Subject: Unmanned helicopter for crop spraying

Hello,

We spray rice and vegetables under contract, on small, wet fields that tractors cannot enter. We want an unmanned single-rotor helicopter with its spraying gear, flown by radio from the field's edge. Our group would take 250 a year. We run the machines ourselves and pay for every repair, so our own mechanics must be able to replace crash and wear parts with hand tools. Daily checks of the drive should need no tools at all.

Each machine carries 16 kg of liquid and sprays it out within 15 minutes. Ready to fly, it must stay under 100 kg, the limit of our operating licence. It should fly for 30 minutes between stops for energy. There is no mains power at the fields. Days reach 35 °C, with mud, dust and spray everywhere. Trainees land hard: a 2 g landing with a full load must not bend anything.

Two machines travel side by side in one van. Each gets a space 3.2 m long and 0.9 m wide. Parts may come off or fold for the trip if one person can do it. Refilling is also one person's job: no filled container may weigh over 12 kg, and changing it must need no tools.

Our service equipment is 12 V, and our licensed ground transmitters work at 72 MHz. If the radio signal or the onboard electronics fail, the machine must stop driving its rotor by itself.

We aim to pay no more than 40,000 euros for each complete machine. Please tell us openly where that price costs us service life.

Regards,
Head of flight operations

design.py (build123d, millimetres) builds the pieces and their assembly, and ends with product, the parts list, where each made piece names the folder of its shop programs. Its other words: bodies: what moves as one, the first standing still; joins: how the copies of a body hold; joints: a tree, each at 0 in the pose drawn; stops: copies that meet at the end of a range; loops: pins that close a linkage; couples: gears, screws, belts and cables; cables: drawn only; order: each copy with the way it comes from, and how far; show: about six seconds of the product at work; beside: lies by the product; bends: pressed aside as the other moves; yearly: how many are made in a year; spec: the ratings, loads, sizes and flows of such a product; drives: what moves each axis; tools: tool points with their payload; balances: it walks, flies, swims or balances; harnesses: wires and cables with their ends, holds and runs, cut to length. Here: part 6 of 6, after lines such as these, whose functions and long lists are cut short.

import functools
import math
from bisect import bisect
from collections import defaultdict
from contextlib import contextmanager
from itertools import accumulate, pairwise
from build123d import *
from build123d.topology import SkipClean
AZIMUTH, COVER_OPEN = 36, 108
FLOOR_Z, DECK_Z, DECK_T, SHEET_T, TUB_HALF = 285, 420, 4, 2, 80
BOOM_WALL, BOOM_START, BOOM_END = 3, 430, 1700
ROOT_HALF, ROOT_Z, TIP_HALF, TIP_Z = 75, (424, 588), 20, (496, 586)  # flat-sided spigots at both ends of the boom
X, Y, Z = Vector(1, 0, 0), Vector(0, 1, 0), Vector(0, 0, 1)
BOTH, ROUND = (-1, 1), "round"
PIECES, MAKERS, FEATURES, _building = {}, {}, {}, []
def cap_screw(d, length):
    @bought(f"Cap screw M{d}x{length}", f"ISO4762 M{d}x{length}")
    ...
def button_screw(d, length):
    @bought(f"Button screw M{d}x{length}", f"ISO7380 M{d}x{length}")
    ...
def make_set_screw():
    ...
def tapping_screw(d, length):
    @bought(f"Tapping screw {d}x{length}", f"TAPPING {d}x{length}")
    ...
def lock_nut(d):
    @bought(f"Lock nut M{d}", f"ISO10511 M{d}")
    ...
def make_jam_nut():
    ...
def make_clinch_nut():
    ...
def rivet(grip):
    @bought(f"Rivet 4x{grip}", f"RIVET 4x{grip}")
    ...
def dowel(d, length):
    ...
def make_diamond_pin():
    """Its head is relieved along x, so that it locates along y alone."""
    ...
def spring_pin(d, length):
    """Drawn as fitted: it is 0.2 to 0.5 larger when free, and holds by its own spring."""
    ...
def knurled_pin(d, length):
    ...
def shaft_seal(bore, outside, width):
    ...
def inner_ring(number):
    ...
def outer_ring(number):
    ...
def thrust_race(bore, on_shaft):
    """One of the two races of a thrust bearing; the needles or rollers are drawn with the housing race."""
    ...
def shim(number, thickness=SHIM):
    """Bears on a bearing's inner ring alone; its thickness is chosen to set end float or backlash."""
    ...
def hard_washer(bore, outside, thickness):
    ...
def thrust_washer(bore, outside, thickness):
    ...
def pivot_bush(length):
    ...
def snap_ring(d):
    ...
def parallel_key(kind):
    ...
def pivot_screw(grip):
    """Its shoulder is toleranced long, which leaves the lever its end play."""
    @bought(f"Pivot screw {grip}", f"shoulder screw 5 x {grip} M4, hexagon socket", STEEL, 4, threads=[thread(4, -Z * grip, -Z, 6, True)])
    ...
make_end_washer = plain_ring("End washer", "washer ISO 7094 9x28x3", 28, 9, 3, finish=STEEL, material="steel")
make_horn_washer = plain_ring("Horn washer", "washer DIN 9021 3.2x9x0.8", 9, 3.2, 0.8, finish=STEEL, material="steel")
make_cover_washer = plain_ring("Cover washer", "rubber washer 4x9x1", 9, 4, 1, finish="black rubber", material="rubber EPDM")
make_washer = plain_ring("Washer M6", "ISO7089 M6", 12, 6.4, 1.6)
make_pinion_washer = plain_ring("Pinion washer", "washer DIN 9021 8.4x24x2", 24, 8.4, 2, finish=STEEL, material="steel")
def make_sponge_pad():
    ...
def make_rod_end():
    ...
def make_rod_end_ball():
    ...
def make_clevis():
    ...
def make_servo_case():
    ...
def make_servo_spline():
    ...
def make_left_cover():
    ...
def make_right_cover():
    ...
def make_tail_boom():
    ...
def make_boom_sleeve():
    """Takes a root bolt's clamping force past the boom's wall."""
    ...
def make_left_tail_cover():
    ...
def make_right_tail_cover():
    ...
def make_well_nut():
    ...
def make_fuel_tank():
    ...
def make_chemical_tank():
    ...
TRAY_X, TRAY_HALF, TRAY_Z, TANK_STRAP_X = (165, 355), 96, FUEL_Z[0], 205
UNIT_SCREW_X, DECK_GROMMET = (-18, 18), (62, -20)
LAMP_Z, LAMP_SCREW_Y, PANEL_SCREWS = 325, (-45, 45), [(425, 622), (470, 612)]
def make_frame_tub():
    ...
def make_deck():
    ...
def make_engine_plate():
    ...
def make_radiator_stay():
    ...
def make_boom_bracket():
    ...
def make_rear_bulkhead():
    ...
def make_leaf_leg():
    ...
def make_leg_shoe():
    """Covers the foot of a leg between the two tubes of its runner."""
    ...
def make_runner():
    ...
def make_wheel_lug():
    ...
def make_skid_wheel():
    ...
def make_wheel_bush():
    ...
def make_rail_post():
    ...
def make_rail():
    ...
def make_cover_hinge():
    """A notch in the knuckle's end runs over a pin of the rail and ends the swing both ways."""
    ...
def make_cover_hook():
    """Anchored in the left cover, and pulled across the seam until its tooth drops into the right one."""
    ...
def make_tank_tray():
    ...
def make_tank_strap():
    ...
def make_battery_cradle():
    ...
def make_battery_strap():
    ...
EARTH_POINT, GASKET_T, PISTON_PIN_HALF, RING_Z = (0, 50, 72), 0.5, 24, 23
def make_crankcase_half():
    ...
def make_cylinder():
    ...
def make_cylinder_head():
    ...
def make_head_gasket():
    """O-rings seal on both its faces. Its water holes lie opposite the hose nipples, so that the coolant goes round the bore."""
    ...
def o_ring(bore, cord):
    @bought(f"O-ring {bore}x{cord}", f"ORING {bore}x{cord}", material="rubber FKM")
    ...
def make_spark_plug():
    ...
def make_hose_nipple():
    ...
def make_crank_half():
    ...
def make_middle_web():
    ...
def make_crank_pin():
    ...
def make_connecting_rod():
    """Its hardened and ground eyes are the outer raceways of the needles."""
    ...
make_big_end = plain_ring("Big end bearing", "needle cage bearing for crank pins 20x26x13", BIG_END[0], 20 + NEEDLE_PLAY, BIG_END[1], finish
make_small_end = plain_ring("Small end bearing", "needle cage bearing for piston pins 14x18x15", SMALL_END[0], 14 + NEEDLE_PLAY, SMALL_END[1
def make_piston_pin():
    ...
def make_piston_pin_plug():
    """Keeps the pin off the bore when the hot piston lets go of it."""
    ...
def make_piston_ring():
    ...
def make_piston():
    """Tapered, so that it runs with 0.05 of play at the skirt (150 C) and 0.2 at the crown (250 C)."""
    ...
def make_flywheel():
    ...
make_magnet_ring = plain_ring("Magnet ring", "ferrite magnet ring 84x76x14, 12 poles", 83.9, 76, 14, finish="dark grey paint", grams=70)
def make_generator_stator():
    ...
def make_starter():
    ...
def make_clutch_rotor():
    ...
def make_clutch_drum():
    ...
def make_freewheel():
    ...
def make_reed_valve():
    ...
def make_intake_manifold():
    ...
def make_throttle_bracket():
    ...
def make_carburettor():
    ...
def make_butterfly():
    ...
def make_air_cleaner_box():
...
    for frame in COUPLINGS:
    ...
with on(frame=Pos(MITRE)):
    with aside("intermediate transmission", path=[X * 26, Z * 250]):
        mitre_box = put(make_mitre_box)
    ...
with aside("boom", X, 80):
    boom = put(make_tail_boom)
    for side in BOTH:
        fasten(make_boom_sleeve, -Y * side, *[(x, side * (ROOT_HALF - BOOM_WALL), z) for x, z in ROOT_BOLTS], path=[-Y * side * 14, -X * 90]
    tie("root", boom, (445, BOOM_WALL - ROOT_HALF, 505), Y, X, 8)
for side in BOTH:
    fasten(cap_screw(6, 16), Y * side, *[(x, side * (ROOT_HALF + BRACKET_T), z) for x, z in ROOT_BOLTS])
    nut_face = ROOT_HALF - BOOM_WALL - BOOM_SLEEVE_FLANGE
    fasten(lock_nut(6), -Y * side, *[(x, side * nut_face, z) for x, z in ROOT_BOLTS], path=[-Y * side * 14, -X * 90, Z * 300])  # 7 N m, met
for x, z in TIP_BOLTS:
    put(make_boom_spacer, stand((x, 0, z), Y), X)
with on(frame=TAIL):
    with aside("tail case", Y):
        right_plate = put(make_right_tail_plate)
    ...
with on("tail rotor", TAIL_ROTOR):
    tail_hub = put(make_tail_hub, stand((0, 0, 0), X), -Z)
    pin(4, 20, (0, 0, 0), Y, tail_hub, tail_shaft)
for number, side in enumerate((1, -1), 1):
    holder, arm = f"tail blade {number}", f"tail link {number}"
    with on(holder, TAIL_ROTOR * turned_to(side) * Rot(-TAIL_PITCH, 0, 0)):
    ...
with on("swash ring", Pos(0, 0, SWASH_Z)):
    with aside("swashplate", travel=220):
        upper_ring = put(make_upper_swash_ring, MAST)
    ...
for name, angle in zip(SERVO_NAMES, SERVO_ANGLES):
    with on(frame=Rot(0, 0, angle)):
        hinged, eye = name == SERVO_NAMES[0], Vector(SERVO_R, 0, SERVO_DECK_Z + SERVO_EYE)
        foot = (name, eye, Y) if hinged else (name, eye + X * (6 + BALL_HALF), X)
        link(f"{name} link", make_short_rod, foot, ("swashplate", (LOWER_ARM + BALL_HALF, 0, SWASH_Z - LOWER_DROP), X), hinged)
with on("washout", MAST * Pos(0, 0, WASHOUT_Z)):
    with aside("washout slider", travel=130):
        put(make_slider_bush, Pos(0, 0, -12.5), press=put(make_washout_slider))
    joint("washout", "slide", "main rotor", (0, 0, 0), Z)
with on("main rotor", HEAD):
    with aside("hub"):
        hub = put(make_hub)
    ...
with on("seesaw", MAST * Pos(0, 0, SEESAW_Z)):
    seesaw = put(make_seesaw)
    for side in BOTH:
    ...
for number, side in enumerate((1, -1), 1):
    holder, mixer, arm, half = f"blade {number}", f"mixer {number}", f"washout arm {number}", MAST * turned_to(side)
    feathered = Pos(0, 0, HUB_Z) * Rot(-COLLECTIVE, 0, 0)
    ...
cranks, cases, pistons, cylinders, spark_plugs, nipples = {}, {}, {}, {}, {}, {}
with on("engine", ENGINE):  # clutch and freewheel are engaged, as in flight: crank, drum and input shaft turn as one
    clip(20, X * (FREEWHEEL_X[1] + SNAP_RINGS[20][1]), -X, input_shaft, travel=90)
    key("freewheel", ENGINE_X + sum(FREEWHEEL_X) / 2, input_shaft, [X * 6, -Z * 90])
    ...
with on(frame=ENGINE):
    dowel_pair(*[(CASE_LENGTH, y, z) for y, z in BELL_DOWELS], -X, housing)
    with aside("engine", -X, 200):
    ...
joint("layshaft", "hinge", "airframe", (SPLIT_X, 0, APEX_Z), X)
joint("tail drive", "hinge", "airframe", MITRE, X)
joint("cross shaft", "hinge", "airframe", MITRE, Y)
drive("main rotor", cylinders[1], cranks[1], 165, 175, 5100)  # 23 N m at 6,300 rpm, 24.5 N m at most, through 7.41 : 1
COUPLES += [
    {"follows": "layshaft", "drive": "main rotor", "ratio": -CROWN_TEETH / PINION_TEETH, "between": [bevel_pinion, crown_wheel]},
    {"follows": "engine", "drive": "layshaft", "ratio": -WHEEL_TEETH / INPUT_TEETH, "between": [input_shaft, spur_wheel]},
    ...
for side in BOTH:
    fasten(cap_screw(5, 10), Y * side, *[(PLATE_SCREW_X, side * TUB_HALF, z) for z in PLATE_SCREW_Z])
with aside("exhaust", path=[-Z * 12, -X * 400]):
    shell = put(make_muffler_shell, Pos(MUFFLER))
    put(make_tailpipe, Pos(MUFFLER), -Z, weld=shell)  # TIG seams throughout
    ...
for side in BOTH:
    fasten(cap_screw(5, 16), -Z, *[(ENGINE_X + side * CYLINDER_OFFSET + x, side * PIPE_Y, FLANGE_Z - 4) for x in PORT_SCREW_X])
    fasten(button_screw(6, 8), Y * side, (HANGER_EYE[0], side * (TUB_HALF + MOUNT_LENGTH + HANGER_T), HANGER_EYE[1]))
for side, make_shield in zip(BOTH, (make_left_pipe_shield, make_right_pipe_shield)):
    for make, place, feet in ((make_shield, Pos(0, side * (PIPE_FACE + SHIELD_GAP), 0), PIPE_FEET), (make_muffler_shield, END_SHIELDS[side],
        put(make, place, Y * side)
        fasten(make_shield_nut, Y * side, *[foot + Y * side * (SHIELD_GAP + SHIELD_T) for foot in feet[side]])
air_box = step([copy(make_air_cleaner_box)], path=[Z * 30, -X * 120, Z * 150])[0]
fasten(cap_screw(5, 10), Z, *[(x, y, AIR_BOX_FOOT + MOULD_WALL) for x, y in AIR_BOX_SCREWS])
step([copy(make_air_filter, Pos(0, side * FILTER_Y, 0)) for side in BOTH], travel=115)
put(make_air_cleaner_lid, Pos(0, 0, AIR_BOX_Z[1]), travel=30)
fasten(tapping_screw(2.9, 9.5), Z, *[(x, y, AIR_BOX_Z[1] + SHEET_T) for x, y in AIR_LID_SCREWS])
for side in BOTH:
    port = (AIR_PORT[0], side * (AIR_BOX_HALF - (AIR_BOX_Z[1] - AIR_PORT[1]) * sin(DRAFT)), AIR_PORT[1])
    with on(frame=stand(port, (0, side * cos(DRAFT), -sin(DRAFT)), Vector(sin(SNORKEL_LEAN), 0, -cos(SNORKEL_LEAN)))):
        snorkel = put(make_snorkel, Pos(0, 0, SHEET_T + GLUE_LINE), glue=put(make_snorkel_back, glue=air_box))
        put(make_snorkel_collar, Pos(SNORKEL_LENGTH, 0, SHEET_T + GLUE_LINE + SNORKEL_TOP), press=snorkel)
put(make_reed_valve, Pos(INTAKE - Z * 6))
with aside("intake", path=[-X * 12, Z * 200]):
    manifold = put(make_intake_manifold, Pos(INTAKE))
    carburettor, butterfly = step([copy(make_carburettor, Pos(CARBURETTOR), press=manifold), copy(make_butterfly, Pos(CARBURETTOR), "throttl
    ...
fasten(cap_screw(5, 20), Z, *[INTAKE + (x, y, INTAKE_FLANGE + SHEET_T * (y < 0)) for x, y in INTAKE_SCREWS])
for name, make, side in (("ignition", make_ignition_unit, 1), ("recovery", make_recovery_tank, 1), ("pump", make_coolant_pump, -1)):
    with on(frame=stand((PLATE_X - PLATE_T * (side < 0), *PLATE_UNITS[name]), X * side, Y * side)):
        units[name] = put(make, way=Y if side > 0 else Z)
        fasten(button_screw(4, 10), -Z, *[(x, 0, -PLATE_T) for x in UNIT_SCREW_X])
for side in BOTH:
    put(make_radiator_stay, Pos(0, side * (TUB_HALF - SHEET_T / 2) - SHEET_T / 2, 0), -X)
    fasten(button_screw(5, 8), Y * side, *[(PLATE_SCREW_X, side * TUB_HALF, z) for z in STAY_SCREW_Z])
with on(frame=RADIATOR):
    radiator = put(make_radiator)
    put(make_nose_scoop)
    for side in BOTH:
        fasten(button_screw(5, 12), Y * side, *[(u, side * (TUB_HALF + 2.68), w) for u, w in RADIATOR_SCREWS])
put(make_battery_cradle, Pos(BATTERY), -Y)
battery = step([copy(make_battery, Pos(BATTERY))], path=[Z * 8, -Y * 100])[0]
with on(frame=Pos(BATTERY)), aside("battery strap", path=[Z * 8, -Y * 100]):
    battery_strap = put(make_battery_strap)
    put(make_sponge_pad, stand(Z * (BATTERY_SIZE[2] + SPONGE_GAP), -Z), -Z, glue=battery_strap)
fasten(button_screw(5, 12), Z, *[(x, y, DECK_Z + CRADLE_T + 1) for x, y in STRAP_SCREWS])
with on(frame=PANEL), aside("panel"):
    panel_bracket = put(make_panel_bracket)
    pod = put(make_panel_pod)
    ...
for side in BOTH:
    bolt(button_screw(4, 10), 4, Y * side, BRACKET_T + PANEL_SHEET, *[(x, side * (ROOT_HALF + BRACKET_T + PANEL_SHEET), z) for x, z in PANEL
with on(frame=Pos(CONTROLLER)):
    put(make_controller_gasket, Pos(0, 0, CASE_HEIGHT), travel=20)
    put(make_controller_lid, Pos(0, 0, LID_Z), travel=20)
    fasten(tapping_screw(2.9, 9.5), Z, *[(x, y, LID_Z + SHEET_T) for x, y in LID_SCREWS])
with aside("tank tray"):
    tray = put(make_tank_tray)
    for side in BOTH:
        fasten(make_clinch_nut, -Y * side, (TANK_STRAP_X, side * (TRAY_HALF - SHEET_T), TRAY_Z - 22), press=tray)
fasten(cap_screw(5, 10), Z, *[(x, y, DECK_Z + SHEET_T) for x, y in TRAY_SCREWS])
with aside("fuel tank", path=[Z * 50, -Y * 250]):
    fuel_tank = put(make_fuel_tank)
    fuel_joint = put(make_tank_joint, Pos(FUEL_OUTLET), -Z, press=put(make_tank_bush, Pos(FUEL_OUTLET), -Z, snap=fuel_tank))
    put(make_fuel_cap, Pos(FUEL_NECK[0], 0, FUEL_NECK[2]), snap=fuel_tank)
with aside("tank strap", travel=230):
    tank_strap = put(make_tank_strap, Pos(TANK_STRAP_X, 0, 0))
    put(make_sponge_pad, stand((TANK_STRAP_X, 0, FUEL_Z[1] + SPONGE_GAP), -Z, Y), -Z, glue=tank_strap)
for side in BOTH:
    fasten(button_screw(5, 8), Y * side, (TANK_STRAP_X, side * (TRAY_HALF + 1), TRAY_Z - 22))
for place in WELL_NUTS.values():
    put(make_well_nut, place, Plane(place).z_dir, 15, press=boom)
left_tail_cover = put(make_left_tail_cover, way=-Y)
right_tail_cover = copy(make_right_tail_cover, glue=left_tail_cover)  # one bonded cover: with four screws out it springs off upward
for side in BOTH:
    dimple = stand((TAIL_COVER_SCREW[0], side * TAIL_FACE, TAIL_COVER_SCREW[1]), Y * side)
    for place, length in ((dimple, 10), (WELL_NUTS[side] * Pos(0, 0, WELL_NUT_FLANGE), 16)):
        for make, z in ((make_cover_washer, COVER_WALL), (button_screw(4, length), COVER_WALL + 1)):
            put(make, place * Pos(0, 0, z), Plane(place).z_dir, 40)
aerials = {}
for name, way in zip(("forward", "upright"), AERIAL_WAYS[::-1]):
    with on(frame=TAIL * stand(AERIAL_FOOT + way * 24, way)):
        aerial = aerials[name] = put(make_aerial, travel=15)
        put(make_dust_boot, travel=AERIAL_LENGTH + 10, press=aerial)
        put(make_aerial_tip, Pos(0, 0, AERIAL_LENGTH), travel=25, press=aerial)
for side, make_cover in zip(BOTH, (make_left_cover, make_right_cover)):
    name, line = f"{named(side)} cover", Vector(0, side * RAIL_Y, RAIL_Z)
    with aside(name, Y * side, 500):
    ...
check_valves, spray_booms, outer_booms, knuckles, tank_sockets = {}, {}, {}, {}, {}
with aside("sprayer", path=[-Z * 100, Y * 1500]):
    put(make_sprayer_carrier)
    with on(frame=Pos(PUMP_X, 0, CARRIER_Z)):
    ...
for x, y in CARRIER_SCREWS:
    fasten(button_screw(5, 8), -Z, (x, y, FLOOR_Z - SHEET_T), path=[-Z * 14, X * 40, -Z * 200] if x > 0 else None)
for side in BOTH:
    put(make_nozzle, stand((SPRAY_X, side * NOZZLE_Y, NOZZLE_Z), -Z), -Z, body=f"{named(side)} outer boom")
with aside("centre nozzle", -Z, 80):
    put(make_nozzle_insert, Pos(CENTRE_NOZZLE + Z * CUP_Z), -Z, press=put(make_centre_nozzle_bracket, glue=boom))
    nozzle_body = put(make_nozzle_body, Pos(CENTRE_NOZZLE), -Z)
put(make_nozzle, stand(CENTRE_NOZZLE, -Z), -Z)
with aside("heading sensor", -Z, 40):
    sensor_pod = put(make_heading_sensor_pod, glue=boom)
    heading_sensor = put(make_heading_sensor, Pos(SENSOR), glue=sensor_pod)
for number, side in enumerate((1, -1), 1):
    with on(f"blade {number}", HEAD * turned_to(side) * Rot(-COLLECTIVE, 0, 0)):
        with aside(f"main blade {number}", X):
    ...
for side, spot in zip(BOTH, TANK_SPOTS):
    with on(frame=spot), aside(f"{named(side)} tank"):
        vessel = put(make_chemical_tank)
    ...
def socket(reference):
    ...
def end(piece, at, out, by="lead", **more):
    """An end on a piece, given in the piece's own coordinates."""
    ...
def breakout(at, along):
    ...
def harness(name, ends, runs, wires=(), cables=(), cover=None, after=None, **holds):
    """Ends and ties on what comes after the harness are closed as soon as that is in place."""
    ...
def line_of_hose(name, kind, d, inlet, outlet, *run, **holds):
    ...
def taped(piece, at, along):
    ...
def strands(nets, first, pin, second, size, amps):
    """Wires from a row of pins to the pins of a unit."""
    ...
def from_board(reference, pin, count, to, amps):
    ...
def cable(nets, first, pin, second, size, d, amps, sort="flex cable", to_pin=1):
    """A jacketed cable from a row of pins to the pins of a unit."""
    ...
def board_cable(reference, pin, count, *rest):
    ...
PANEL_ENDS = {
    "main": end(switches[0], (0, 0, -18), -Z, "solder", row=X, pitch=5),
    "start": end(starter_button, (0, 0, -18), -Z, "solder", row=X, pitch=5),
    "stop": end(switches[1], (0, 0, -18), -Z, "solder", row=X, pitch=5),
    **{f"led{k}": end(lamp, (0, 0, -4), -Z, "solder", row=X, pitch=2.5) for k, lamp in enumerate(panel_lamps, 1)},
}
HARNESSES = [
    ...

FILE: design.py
    harness(
        "Engine",
        {
            "J1": socket("J1"),
            "J7": socket("J7"),
            "box": end(units["relay"], (-10, 22, 20), Y, "Mini-Fit 2x8", row=X),
            "regulator": end(units["regulator"], (-30, 0, 10), -X, row=Y),
            "stator": end(stator, (61, 0, 10), Z, row=X),
            "pump": end(units["pump"], (0, 22, 20), Y, row=X),
            "fuel": end(units["fuel"], (10, -5, 40), Z, row=X),
            "ignition": end(units["ignition"], (20, -19, 17), -Y, row=X),
            "earth": end(cylinders[1], EARTH_POINT, -Z, "ring M4", row=Y),
        },
        [
            ["J1", 36, "engine grommet"],
            ["J7", 53, "engine grommet"],
            ["fuel", 185, [92, 48, 482], [92, 10, 450], [92, -35, 432], "deck", 100, "case"],
            ["engine grommet", 140, "case", 175, [-100, -58, 439], [-135, -50, 438], "bay", 115, "fork"],
            ["box", 79, "fork"],
            ["regulator", 66, "fork"],
            ["fork", 78, "engine", 74, [-365, 45, 440], "plate", 150, [-372, 67, 520], [-372, 67, 560], "top"],
            ["plate", 86, [-380, 61, 525], "stator"],
            ["top", 120, [-366, 35, 672], "pump"],
            ["top", 110, [-350, 74, 650], "ignition"],
            ["ignition", 155, [-295, 60, 630], "earth"],
        ],
        [
            *strands(SOCKETS["J1"][-1], "box", 1, "J1", "AWG18", 6.5),
            *strands(("MAIN", "START"), "box", 15, "J7", "AWG22", 0.3),
            *strands(2 * SUPPLY, "box", 5, "regulator", "AWG16 flex", 6.5),
            *strands(SUPPLY, "box", 9, "pump", "AWG20", 1.7),
            *strands(SUPPLY, "box", 11, "ignition", "AWG20", 1.3),
            *strands(SUPPLY, "box", 13, "fuel", "AWG22", 0.5),
            *strands(("AC1", "AC2"), "regulator", 5, "stator", "2.5 mm2 flex", 13),
            ["SPEED", "J7.4", "ignition.4", "AWG22 grey", 0.1],
            ["STOP", "J7.3", "ignition.3", "AWG22 white", 0.1],
            ["GND", "ignition.2", "earth.1", "AWG18 black", 1.3],
        ],
        [cable(("PICKUP", "PICKUP_RETURN"), "stator", 3, "ignition", 0.14, 3, 0.1, "twisted pair flex cable", 5)],
        cover="tape",
        after="@deck",
        fork=breakout((-262, 28, 436), -X),
    ),
    harness(
        "Servos",
        {
            "J2": socket("J2"),
            **{name: end(case, (8, y, -60), -Z, row=X) for name, (case, _), y in zip(("front", "right", "left"), slide_servos, (17, -17, 17))},
            "throttle": end(throttle_servo[0], (30, 0, -32), X, row=Y),
        },
        [
            ["J2", 45, "servos grommet", 190, [150, 50, 500], [105, 42, 545], [88, 12, 566], "flange", 60, "tower", 75, "right"],
            ["tower", 75, "left"],
            ["tower", 160, [45, -35, 590], [0, -55, 595], "fork", 80, "front"],
            ["fork", 200, [-110, -50, 615], [-180, -64, 625], "throttle"],
        ],
        cables=[board_cable("J2", 3 * k + 1, 3, name, 0.34, 3.8, 2.5) for k, name in enumerate(("front", "right", "left", "throttle"))],
        after="@transmission",
        flange=taped(tower, (62, 0, TOWER_Z + 28), (-45, 0, 41)),
        tower=taped(tower, (33.5, 0, 622), Z),
        fork=breakout((-35, -42, 612), -X),
    ),
    harness(
        "Tail",
        {
            "J3": socket("J3"),
            "rudder": end(rudder_servo[0], (-10, 0, -34), -X, row=Y),
            "compass": end(heading_sensor, (0, 0, 6), Z, row=Y),
            **{f"{name} input": end(units["receiver"], (32, y, 12), X, "SMA", keyed="either way round") for name, y in zip(aerials, (7, -7))},
            **{name: end(aerial, (0, 0, -10), -Z, "solder") for name, aerial in aerials.items()},
        },
        [
            ["J3", 46, "tail grommet", 105, "tail 2", 145, "root", 650, "fork", 635, "tip", 42, "rudder"],
            *[[f"{name} input", 135, "root"] for name in aerials],
            ["fork", 100, "compass"],
            ["tip", 155, [1706, -12, 504], [1712, -20, 484], [1728, -38, 468], [1750, -51, 462], [1758, -52, 474], "upright"],
            ["tip", 225, [1706, -12, 504], [1712, -20, 484], [1728, -38, 464], [1765, -42, 456], [1788, -46, 474], [1783, -49, 493], [1768, -51, 490], "forward"],
        ],
        cables=[
            board_cable("J3", 1, 3, "rudder", 0.34, 3.8, 2),
            board_cable("J3", 4, 4, "compass", 0.14, 3.8, 0.01, "screened cable"),
            *[{"kind": "coax", "d": 1.8, "from": f"{name} input", "to": name} for name in aerials],
        ],
        cover="sleeve",
        after="@boom",
        tip=taped(boom, (1680, BOOM_WALL + 3 - TIP_HALF, 513), X),
        fork=breakout((1070, -40, 468), X),
    ),
    harness(
        "Radio",
        {"J5": socket("J5"), "receiver": end(units["receiver"], (-24, -12, 22), Z, row=Y)},
        [["J5", 43, "radio grommet", 66, "receiver"]],
        cables=[board_cable("J5", 1, 3, "receiver", 0.25, 3.6, 0.1)],
        after=TIES["radio grommet"]["by"],
    ),
    harness(
        "Belly",
        {"J4": socket("J4"), "lamps": end(lamps, (0, 0, 0), -X, row=Y), "pump": end(spray_pump, (75, 0, 20), X, "Superseal 3", row=Y)},
        [
            ["J4", 43, "belly grommet", 270, [70, -21, 458], [*DECK_GROMMET, DECK_Z], [75, -10, 320], "floor", 160, "stern", 135, "lamps"],
            ["floor", 125, [200, 6, 280], "pump"],
        ],
        cables=[board_cable("J4", 1, 3, "lamps", 0.34, 3.8, 0.5), board_cable("J4", 4, 3, "pump", 0.34, 3.8, 2.3)],
        after=lamps,
    ),
    harness(
        "Panel",
        {"J6": socket("J6"), "meter": end(hour_meter, (0, 0, -16), -Z, row=Y), **PANEL_ENDS},
        [["J6", 43, "panel grommet", 105, "panel 2", 185, [395, -58, 500], "bracket", 95, "fork"], *[["fork", length, name] for name, length in zip(("meter", *PANEL_ENDS), (95, 75, 70, 90, 80, 80, 90))]],
        [
            *from_board("J6", 1, 2, "meter", 0.5),
            *[[name.upper(), f"J6.{pin}", f"{name}.1", "AWG24 white", 0.3] for pin, name in enumerate(PANEL_ENDS, 3)],
            *[["GND", f"{a}.2", f"{b}.2", "AWG24 black", 0.5] for a, b in pairwise(("meter", *PANEL_ENDS))],
        ],
        cover="tape",
        after=hour_meter,
        fork=breakout((410, -12, 645), (1, 0.5, 2)),
    ),
    *[
        harness(
            f"{named(side).title()} plug lead",
            {"coil": end(units["ignition"], (10 + 15 * side, 8, 34), Z, "mould"), "cap": end(spark_plugs[side], (0, 8.5, 38), Y - Z / 2, "mould")},
            [["coil", 380 if side < 0 else 290, [-255, 15 + 70 * side, 715 - 15 * side], [-250, 150 * side, 632], "cap"]],
            cables=[{"kind": "silicone ignition cable", "d": 5, "from": "coil", "to": "cap", "amps": 0.1}],
        )
        for side in BOTH
    ],
    line_of_hose(
        "Fuel suction line", "NBR fuel hose", 8, (fuel_joint, (0, 0, -35), -Z), (units["fuel"], (28, 5, 32), X),
        155, [245, 35, 488], [208, 82, 480], "clip", 68, clip=taped(tray, (172, TRAY_HALF - SHEET_T - 4.5, 472), -X), after=fuel_joint,
    ),
    line_of_hose(
        "Fuel line", "NBR fuel hose", 8, (units["fuel"], (-12, 3, 40), Z), (carburettor, (-4, 36, -40), Y),
        160, [68, 74, 545], "clip", 270, [-100, 62, 590], [-185, 85, 625], clip=taped(tower, (0, 66, TOWER_Z + 25), -X), after=fuel_joint,
    ),
    line_of_hose(
        "Centre spray line", "PU hose", 8, (spray_pump, (75, -22, 12), X), (nozzle_body, (-30, 0, 18), -X),
        340, [290, -22, 258], "clip", 460, clip=taped(lamps, (470, 0, LAMP_Z - 42.5), X), after=boom_nuts[-1],
    ),
    *[
        line_of_hose(
            f"{named(side).title()} spray line", "PU hose", 8, (spray_pump, (-75, 20 * side, 36), -X), (check_valves[side], (0, -30, 16), -Y),
            395, [-125, 22 * side, 268], [-162, 60 * side, 256], [-100, 130 * side, SPRAY_Z - 8], "inner", 50, "hinge", 174, [SPRAY_X, FOLD_Y * side, SPRAY_Z - 36],
            "middle", 203, "outer", 250, [-105, 700 * side, 255], [-160, NOZZLE_Y * side, 298],
            **{
                name: {"tie": (spray_booms if y < FOLD_Y else outer_booms)[side], **breakout(Vector(SPRAY_X, y * side, SPRAY_Z) + way * 12.2, Y)}
                for name, y, way in (("inner", 220, -Z), ("hinge", FOLD_Y - 80, -Z), ("middle", FOLD_Y + 80, -Z), ("outer", 630, -X))
            },
            after=boom_nuts[-1],
        )
        for side in BOTH
    ],
    *[
        line_of_hose(
            f"{named(side).title()} suction line", "PU hose", 8, (tank_sockets[side], (0, -30, BARB_Z), -Y), (spray_pump, (0, 35 * side, 16), Y * side),
            145, "clip", 160, clip=taped(tank_bracket, (PUMP_X, 190 * side, CARRIER_Z + 4.5), Y), after=boom_nuts[-1],
        )
        for side in BOTH
    ],
]


def hose(d, finish, *stops):
    """A moulded coolant hose. stops: (point, direction) in the aircraft's axes, or (copy, point, direction) in that copy's."""
    through = []
    for *piece, at, way in stops:
        with on(frame=SPOT[piece[0]] if piece else None):
            through.append(["airframe", point(at), heading(way)])
    return {"d": d, "finish": finish, "through": through}


RUBBER = "black rubber"
HOSES = [  # bought moulded hoses, drawn without their spring clips
    hose(16, RUBBER, (radiator, (-135, 30, -52), -Z), ((-570, 25, 500), (2, 0, 1)), ((-450, 0, 605), (1, 0, 1)), (units["pump"], (0, 0, 40), -Z)),
    hose(6, RUBBER, (radiator, (182, -48, 7), X), ((-365, -60, 745), X), (units["recovery"], (0, 48, 16), -Y)),
]
for side in BOTH:
    HOSES += [
        hose(16, RUBBER, (units["pump"], (-28 * side, 0, 28), -X * side), ((-365, 105 * side, 645), (1, side, 0.2)), (nipples[side][0], (0, 0, 22), -Z)),
        hose(16, RUBBER, (nipples[side][1], (0, 0, 22), Z), ((-335, 138 * side, 676), (-1, -0.5 * side, 0.3)), (radiator, (168, side * (RADIATOR_HALF + 16), -18), -Y * side)),
    ]


def flying(turn, throttle, rudder, servos, teeter=0, seesaw=0):
    controls = {"main rotor": turn, "throttle": throttle, "rudder": rudder, "teeter": teeter, "seesaw": seesaw}
    return {"move": controls | dict(zip(SERVO_NAMES, servos)), "seconds": 1.2, "steady": True}


def copies(make):
    return [place * make() for place in PLACES[make.piece]]


if __name__ == "__main__":
    assembly = Compound(children=[
        *copies(make_frame_tub),  # Frame tub
        *copies(make_clinch_nut),  # Clinch nut M5
        *copies(make_exhaust_mount),  # Exhaust mount
        *copies(button_screw(6, 8)),  # Button screw M6x8
        *copies(make_tie_mount),  # Tie mount
        *copies(make_leaf_leg),  # Leaf leg
        *copies(cap_screw(8, 30)),  # Cap screw M8x30
        *copies(lock_nut(8)),  # Lock nut M8
        *copies(make_rear_bulkhead),  # Rear bulkhead
        *copies(make_boom_bracket),  # Boom bracket
        *copies(rivet(5)),  # Rivet 4x5
        *copies(rivet(7)),  # Rivet 4x7
        *copies(make_runner),  # Runner
        *copies(make_wheel_lug),  # Wheel lug
        *copies(make_leg_shoe),  # Leg shoe
        *copies(button_screw(6, 45)),  # Button screw M6x45
        *copies(lock_nut(6)),  # Lock nut M6
        *copies(make_skid_wheel),  # Skid wheel
        *copies(make_wheel_bush),  # Wheel bush
        *copies(button_screw(6, 35)),  # Button screw M6x35
        *copies(make_indicator_lamps),  # Indicator lamps
        *copies(cap_screw(5, 12)),  # Cap screw M5x12
        *copies(make_deck),  # Deck
        *copies(make_grommet),  # Grommet
        *copies(make_regulator),  # Regulator
        *copies(cap_screw(4, 10)),  # Cap screw M4x10
        *copies(make_relay_box),  # Relay box
        *copies(make_receiver),  # Receiver
        *copies(make_fuel_pump),  # Fuel pump
        *copies(make_damper_mount),  # Damper mount
        *copies(button_screw(4, 8)),  # Button screw M4x8
        *copies(rivet(6)),  # Rivet 4x6
        *copies(make_controller_case),  # Controller case
        *copies(button_screw(4, 6)),  # Button screw M4x6
        *copies(make_controller_board),  # Controller board
        *copies(tapping_screw(2.9, 9.5)),  # Tapping screw 2.9x9.5

        *copies(case_grommet(7)),  # Case grommet 7
        *copies(case_grommet(9)),  # Case grommet 9
        *copies(case_grommet(3.5)),  # Case grommet 3.5
        *copies(case_grommet(5)),  # Case grommet 5
        *copies(make_gear_case),  # Gear case
        *copies(make_drain_plug),  # Drain plug
        *copies(make_breather_plug),  # Breather plug
        *copies(make_oil_glass),  # Oil sight glass
        *copies(dowel(4, 16)),  # Dowel 4x16
        *copies(make_diamond_pin),  # Diamond pin 4x16
        *copies(shaft_seal(12, 22, 5)),  # Shaft seal 12
        *copies(inner_ring("NJ205")),  # Bearing NJ205 inner
        *copies(outer_ring("NJ205")),  # Bearing NJ205 outer
        *copies(inner_ring(6002)),  # Bearing 6002 inner
        *copies(outer_ring(6002)),  # Bearing 6002 outer
        *copies(inner_ring(6001)),  # Bearing 6001 inner
        *copies(outer_ring(6001)),  # Bearing 6001 outer
        *copies(make_layshaft),  # Layshaft
        *copies(parallel_key("wheel")),  # Key 8x18
        *copies(make_spur_wheel),  # Spur wheel
        *copies(shim(6205)),  # Shim 25
        *copies(parallel_key("pinion")),  # Key 6x20
        *copies(make_bevel_pinion),  # Bevel pinion
        *copies(make_pinion_washer),  # Pinion washer
        *copies(button_screw(8, 12)),  # Button screw M8x12
        *copies(make_input_shaft),  # Input shaft
        *copies(make_take_off_shaft),  # Take off shaft
        *copies(make_clutch_housing),  # Clutch housing
        *copies(shaft_seal(20, 32, 5)),  # Shaft seal 20
        *copies(inner_ring(6204)),  # Bearing 6204 inner
        *copies(outer_ring(6204)),  # Bearing 6204 outer
        *copies(inner_ring(6004)),  # Bearing 6004 inner
        *copies(outer_ring(6004)),  # Bearing 6004 outer
        *copies(cap_screw(5, 20)),  # Cap screw M5x20
        *copies(cap_screw(5, 25)),  # Cap screw M5x25
        *copies(shim(6204)),  # Shim 20
        *copies(make_mast),  # Mast
        *copies(make_crown_wheel),  # Crown wheel
        *copies(spring_pin(8, 50)),  # Spring pin 8x50
        *copies(make_mast_tower),  # Mast tower
        *copies(cap_screw(5, 16)),  # Cap screw M5x16
        *copies(inner_ring(6205)),  # Bearing 6205 inner
        *copies(outer_ring(6205)),  # Bearing 6205 outer
        *copies(make_servo_deck),  # Servo deck
        *copies(shaft_seal(25, 40, 7)),  # Shaft seal 25
        *copies(make_slide_servo_case),  # Slide servo case
        *copies(make_slide_servo_rod),  # Slide servo rod
        *copies(cap_screw(4, 16)),  # Cap screw M4x16
        *copies(cap_screw(8, 16)),  # Cap screw M8x16
        *copies(make_drive_cup),  # Drive cup
        *copies(spring_pin(4, 20)),  # Spring pin 4x20
        *copies(o_ring(9, 2.5)),  # O-ring 9x2.5
        *copies(make_drive_tube),  # Drive tube
        *copies(make_drive_ball),  # Drive ball
        *copies(spring_pin(4, 16)),  # Spring pin 4x16
        *copies(hard_dowel(5, 20)),  # Hardened dowel 5x20
        *copies(make_set_screw),  # Set screw M4x5
        *copies(make_mitre_box),  # Mitre box
        *copies(snap_ring(28)),  # Snap ring 28
        *copies(shim(6001, 2)),  # Shim 12x2
        *copies(make_mitre_gear),  # Mitre gear
        *copies(make_mitre_shaft),  # Mitre shaft
        *copies(spring_pin(4, 24)),  # Spring pin 4x24
        *copies(make_cross_shaft),  # Cross shaft
        *copies(make_drive_pulley),  # Drive pulley
        *copies(make_pulley_flange),  # Pulley flange
        *copies(make_mitre_box_lid),  # Mitre box lid
        *copies(make_tensioner_bracket),  # Tensioner bracket
        *copies(cap_screw(4, 12)),  # Cap screw M4x12
        *copies(make_tensioner_base),  # Tensioner base
        *copies(make_tensioner_arm),  # Tensioner arm
        *copies(cap_screw(6, 16)),  # Cap screw M6x16
        *copies(make_idler),  # Idler
        *copies(make_idler_hub),  # Idler hub
        *copies(cap_screw(8, 40)),  # Cap screw M8x40
        *copies(make_tail_boom),  # Tail boom
        *copies(make_boom_sleeve),  # Boom sleeve
        *copies(make_boom_spacer),  # Boom spacer
        *copies(make_right_tail_plate),  # Right tail plate
        *copies(make_bellcrank_post),  # Bellcrank post
        *copies(button_screw(4, 16)),  # Button screw M4x16
        *copies(knurled_pin(4, 55)),  # Knurled pin 4x55
        *copies(make_tail_block),  # Tail block
        *copies(make_tail_shaft),  # Tail shaft
        *copies(make_tail_pulley),  # Tail pulley
        *copies(make_tail_belt),  # Tail belt
        *copies(make_left_tail_plate),  # Left tail plate
        *copies(cap_screw(5, 60)),  # Cap screw M5x60
        *copies(make_aerial_block),  # Aerial block
        *copies(button_screw(4, 20)),  # Button screw M4x20
        *copies(make_guard_leg),  # Guard leg
        *copies(make_guard_hook),  # Guard hook
        *copies(make_servo_case),  # Servo case
        *copies(make_servo_spline),  # Servo spline
        *copies(cap_screw(3, 10)),  # Cap screw M3x10
        *copies(make_servo_horn),  # Servo horn
        *copies(make_horn_washer),  # Horn washer
        *copies(cap_screw(3, 6)),  # Cap screw M3x6
        *copies(make_pitch_ring),  # Pitch ring
        *copies(knurled_pin(4, 14)),  # Knurled pin 4x14
        *copies(inner_ring(6802)),  # Bearing 6802 inner
        *copies(outer_ring(6802)),  # Bearing 6802 outer
        *copies(snap_ring(24)),  # Snap ring 24
        *copies(make_pitch_sleeve),  # Pitch sleeve
        *copies(make_pitch_spider),  # Pitch spider
        *copies(make_pitch_spacer),  # Pitch spacer
        *copies(snap_ring(15)),  # Snap ring 15
        *copies(make_bellcrank),  # Bellcrank
        *copies(pivot_bush(8)),  # Pivot bush 8
        *copies(pivot_screw(8)),  # Pivot screw 8
        *copies(make_rudder_rod),  # Rudder rod
        *copies(make_jam_nut),  # Jam nut M4
        *copies(make_rod_end),  # Rod end
        *copies(make_rod_end_ball),  # Rod end ball
        *copies(make_tail_hub),  # Tail hub
        *copies(make_tail_holder),  # Tail holder
        *copies(inner_ring(688)),  # Bearing 688 inner
        *copies(outer_ring(688)),  # Bearing 688 outer
        *copies(thrust_race(8, False)),  # Thrust bearing 8 housing race
        *copies(thrust_race(8, True)),  # Thrust bearing 8 shaft race
        *copies(shim(688)),  # Shim 8
        *copies(hard_washer(6, 10, 2)),  # Hardened washer 6
        *copies(make_steel_lock_nut),  # Steel lock nut
        *copies(make_tail_blade),  # Tail blade
        *copies(make_tail_blade_bolt),  # Tail blade bolt
        *copies(make_washer),  # Washer M6
        *copies(make_tail_link),  # Tail link
        *copies(pivot_bush(3)),  # Pivot bush 3
        *copies(pivot_screw(3)),  # Pivot screw 3
        *copies(make_upper_swash_ring),  # Upper swash ring
        *copies(make_swash_socket),  # Swash socket
        *copies(make_swash_ball),  # Swash ball
        *copies(snap_ring(47)),  # Snap ring 47
        *copies(make_swash_sleeve),  # Swash sleeve
        *copies(make_lower_swash_ring),  # Lower swash ring
        *copies(inner_ring(3810)),  # Bearing 3810 inner
        *copies(outer_ring(3810)),  # Bearing 3810 outer
        *copies(snap_ring(65)),  # Snap ring 65
        *copies(snap_ring(50)),  # Snap ring 50
        *copies(make_short_rod),  # Short rod
        *copies(make_clevis),  # Clevis
        *copies(knurled_pin(4, 12)),  # Knurled pin 4x12
        *copies(cap_screw(4, 20)),  # Cap screw M4x20
        *copies(make_washout_slider),  # Washout slider
        *copies(make_slider_bush),  # Slider bush
        *copies(make_hub),  # Hub
        *copies(knurled_pin(4, 65)),  # Knurled pin 4x65
        *copies(make_teeter_damper),  # Teeter damper
        *copies(thrust_washer(10, 20, 1)),  # Thrust washer 10
        *copies(cap_screw(8, 50)),  # Cap screw M8x50
        *copies(make_yoke),  # Yoke
        *copies(make_teeter_bush),  # Teeter bush
        *copies(make_spindle),  # Spindle
        *copies(make_teeter_bolt),  # Teeter bolt
        *copies(make_teeter_washer),  # Teeter washer
        *copies(make_seesaw),  # Seesaw
        *copies(shim(686, 3)),  # Shim 6x3
        *copies(inner_ring(686)),  # Bearing 686 inner
        *copies(outer_ring(686)),  # Bearing 686 outer
        *copies(shim(686)),  # Shim 6
        *copies(make_stabiliser_bar),  # Stabiliser bar
        *copies(make_paddle_lever),  # Paddle lever
        *copies(spring_pin(3, 16)),  # Spring pin 3x16
        *copies(make_paddle),  # Paddle
        *copies(thrust_washer(24, 36, 1.5)),  # Thrust washer 24
        *copies(make_blade_holder),  # Blade holder
        *copies(make_holder_bearing),  # Holder bearing
        *copies(thrust_race(17, False)),  # Thrust bearing 17 housing race
        *copies(thrust_race(17, True)),  # Thrust bearing 17 shaft race
        *copies(hard_washer(17, 28, 3)),  # Hardened washer 17
        *copies(shim("NA4903")),  # Shim 17
        *copies(inner_ring("NA4903")),  # Bearing NA4903 inner
        *copies(outer_ring("NA4903")),  # Bearing NA4903 outer
        *copies(snap_ring(30)),  # Snap ring 30
        *copies(hard_washer(12, 22, 3)),  # Hardened washer 12
        *copies(make_castle_nut),  # Castle nut
        *copies(spring_pin(3, 18)),  # Spring pin 3x18
        *copies(make_pitch_arm),  # Pitch arm
        *copies(make_mixer_lever),  # Mixer lever
        *copies(shim(686, 1)),  # Shim 6x1
        *copies(cap_screw(6, 20)),  # Cap screw M6x20
        *copies(make_washout_arm),  # Washout arm
        *copies(make_long_rod),  # Long rod
        *copies(snap_ring(20)),  # Snap ring 20
        *copies(parallel_key("freewheel")),  # Key 6x12
        *copies(make_clutch_drum),  # Clutch drum
        *copies(make_freewheel),  # Freewheel
        *copies(parallel_key("drum")),  # Key 3x14
        *copies(make_middle_web),  # Middle web
        *copies(make_crank_pin),  # Crank pin
        *copies(make_connecting_rod),  # Connecting rod
        *copies(make_big_end),  # Big end bearing
        *copies(make_small_end),  # Small end bearing
        *copies(make_crank_half),  # Crank half
        *copies(make_crankcase_half),  # Crankcase half
        *copies(inner_ring("6205 C3")),  # Bearing 6205 C3 inner
        *copies(outer_ring("6205 C3")),  # Bearing 6205 C3 outer
        *copies(make_piston),  # Piston
        *copies(make_piston_ring),  # Piston ring
        *copies(spring_pin(2, 8)),  # Spring pin 2x8
        *copies(make_piston_pin),  # Piston pin
        *copies(make_piston_pin_plug),  # Piston pin plug
        *copies(make_cylinder),  # Cylinder
        *copies(o_ring(59.5, 1.5)),  # O-ring 59.5x1.5
        *copies(o_ring(81, 1.5)),  # O-ring 81x1.5
        *copies(make_head_gasket),  # Head gasket
        *copies(make_cylinder_head),  # Cylinder head
        *copies(cap_screw(6, 130)),  # Cap screw M6x130
        *copies(make_spark_plug),  # Spark plug
        *copies(make_hose_nipple),  # Hose nipple
        *copies(parallel_key("crank")),  # Key 6x14
        *copies(make_clutch_rotor),  # Clutch rotor
        *copies(make_end_washer),  # End washer
        *copies(button_screw(8, 16)),  # Button screw M8x16
        *copies(make_engine_plate),  # Engine plate
        *copies(make_generator_stator),  # Generator stator
        *copies(button_screw(4, 22)),  # Button screw M4x22
        *copies(make_flywheel),  # Flywheel
        *copies(make_magnet_ring),  # Magnet ring
        *copies(make_starter),  # Starter
        *copies(cap_screw(5, 10)),  # Cap screw M5x10
        *copies(make_muffler_shell),  # Muffler shell
        *copies(make_tailpipe),  # Tailpipe
        *copies(make_muffler_baffle),  # Muffler baffle
        *copies(make_muffler_end),  # Muffler end
        *copies(make_muffler_hanger),  # Muffler hanger
        *copies(make_left_exhaust_pipe),  # Left exhaust pipe
        *copies(make_exhaust_flange),  # Exhaust flange
        *copies(make_shield_stud),  # Shield stud
        *copies(make_exhaust_gasket),  # Exhaust gasket
        *copies(make_right_exhaust_pipe),  # Right exhaust pipe
        *copies(make_left_pipe_shield),  # Left pipe shield
        *copies(make_shield_nut),  # Shield nut
        *copies(make_muffler_shield),  # Muffler shield
        *copies(make_right_pipe_shield),  # Right pipe shield
        *copies(make_air_cleaner_box),  # Air cleaner box
        *copies(make_air_filter),  # Air filter
        *copies(make_air_cleaner_lid),  # Air cleaner lid
        *copies(make_snorkel_back),  # Snorkel back
        *copies(make_snorkel),  # Snorkel
        *copies(make_snorkel_collar),  # Snorkel collar
        *copies(make_reed_valve),  # Reed valve
        *copies(make_intake_manifold),  # Intake manifold
        *copies(make_carburettor),  # Carburettor
        *copies(make_butterfly),  # Butterfly
        *copies(make_air_seal),  # Air seal
        *copies(make_throttle_bracket),  # Throttle bracket
        *copies(lock_nut(3)),  # Lock nut M3
        *copies(make_ignition_unit),  # Ignition unit
        *copies(button_screw(4, 10)),  # Button screw M4x10
        *copies(make_recovery_tank),  # Recovery tank
        *copies(make_coolant_pump),  # Coolant pump
        *copies(make_radiator_stay),  # Radiator stay
        *copies(button_screw(5, 8)),  # Button screw M5x8
        *copies(make_radiator),  # Radiator

        *copies(make_nose_scoop),  # Nose scoop
        *copies(button_screw(5, 12)),  # Button screw M5x12
        *copies(make_battery_cradle),  # Battery cradle
        *copies(make_battery),  # Battery
        *copies(make_battery_strap),  # Battery strap
        *copies(make_sponge_pad),  # Sponge pad
        *copies(make_panel_bracket),  # Panel bracket
        *copies(make_panel_pod),  # Panel pod
        *copies(make_toggle_switch),  # Toggle switch
        *copies(make_starter_button),  # Starter button
        *copies(make_panel_nut),  # Panel nut
        *copies(make_panel_lamp),  # Panel lamp
        *copies(make_hour_meter),  # Hour meter
        *copies(lock_nut(4)),  # Lock nut M4
        *copies(make_controller_gasket),  # Controller gasket
        *copies(make_controller_lid),  # Controller lid
        *copies(make_tank_tray),  # Tank tray
        *copies(make_fuel_tank),  # Fuel tank
        *copies(make_tank_bush),  # Tank bush
        *copies(make_tank_joint),  # Tank joint
        *copies(make_fuel_cap),  # Fuel cap
        *copies(make_tank_strap),  # Tank strap
        *copies(make_well_nut),  # Well nut
        *copies(make_left_tail_cover),  # Left tail cover
        *copies(make_right_tail_cover),  # Right tail cover
        *copies(make_cover_washer),  # Cover washer
        *copies(make_aerial),  # Aerial
        *copies(make_dust_boot),  # Dust boot
        *copies(make_aerial_tip),  # Aerial tip
        *copies(make_rail),  # Rail
        *copies(make_cover_hinge),  # Cover hinge
        *copies(make_left_cover),  # Left cover
        *copies(rivet(7.5)),  # Rivet 4x7.5
        *copies(make_cover_hook),  # Cover hook
        *copies(make_rail_post),  # Rail post
        *copies(make_right_cover),  # Right cover
        *copies(make_sprayer_carrier),  # Sprayer carrier
        *copies(make_tank_bracket),  # Tank bracket
        *copies(lock_nut(5)),  # Lock nut M5
        *copies(make_tank_socket),  # Tank socket
        *copies(make_stay_clip),  # Stay clip
        *copies(make_spray_pump),  # Spray pump
        *copies(make_boom_socket),  # Boom socket
        *copies(make_spray_boom),  # Spray boom
        *copies(make_boom_knuckle),  # Boom knuckle
        *copies(cap_screw(5, 40)),  # Cap screw M5x40
        *copies(make_friction_washer),  # Friction washer
        *copies(make_outer_spray_boom),  # Outer spray boom
        *copies(make_nozzle_post),  # Nozzle post
        *copies(make_check_valve),  # Check valve
        *copies(make_disc_spring),  # Disc spring
        *copies(make_nozzle),  # Nozzle
        *copies(make_centre_nozzle_bracket),  # Centre nozzle bracket
        *copies(make_nozzle_insert),  # Nozzle insert
        *copies(make_nozzle_body),  # Nozzle body
        *copies(make_heading_sensor_pod),  # Heading sensor pod
        *copies(make_heading_sensor),  # Heading sensor
        *copies(make_main_blade),  # Main blade
        *copies(make_nose_weight),  # Nose weight
        *copies(make_blade_core),  # Blade core
        *copies(make_root_plate),  # Root plate
        *copies(make_root_bush),  # Root bush
        *copies(make_blade_bolt),  # Blade bolt
        *copies(make_blade_washer),  # Blade washer
        *copies(lock_nut(10)),  # Lock nut M10
        *copies(make_chemical_tank),  # Chemical tank
        *copies(make_rivet_nut),  # Rivet nut
        *copies(make_tank_stay),  # Tank stay
        *copies(button_screw(5, 25)),  # Button screw M5x25
        *copies(make_tank_cap),  # Tank cap
        *copies(make_vent_valve),  # Vent valve
    ])

product = {
    "name": "Unmanned single-rotor crop-spraying helicopter",
    "yearly": 250,
    "pieces": {name: PIECES[name] for name in PLACES},
    "bodies": BODIES,
    "joins": JOINS,
    "joints": sorted(JOINTS, key=lambda j: j["on"] != "airframe"),
    "stops": STOPS,
    "loops": LOOPS,
    "couples": COUPLES,
    "bends": [[damper, by] for damper, spindle in zip(dampers, spindles) for by in (yoke, spindle)],
    "drives": DRIVES,
    "tools": [{"on": tub, "at": [0, 0, FLOOR_Z], "payload_kg": 16}],
    "balances": True,
    "beside": BESIDE,
    "harnesses": HARNESSES,
    "cables": HOSES,
    "order": ORDER,
    "show": [
        {"move": {"left cover": COVER_OPEN, "right cover": COVER_OPEN}, "seconds": 1.5},
        flying(90, throttle=30, rudder=0, servos=(-11, -11, -11)),
        flying(300, throttle=70, rudder=12, servos=(10, 10, 10)),
        flying(510, throttle=70, rudder=-10, servos=(-2, 7, 7), teeter=2, seesaw=7),
        flying(720, throttle=60, rudder=0, servos=(3, 7, -1), teeter=-2, seesaw=-7),
    ],
    "spec": {
        "grams": 69400,  # 64.4 kg empty, and an estimated 5 kg for the sprayer and its two empty tanks
        "volts": 12,
        "loads": [{"joint": "main rotor", "newton_metres": 165}],
        "flows": [
            {"of": "water", "bar": 3, "in": point(SPRAY_X - 28, side * NOZZLE_Y, POST_TOP + 16), "out": point(SPRAY_X, side * NOZZLE_Y, NOZZLE_Z - 40), "bore": 3}
            for side in BOTH
        ],
    },
}
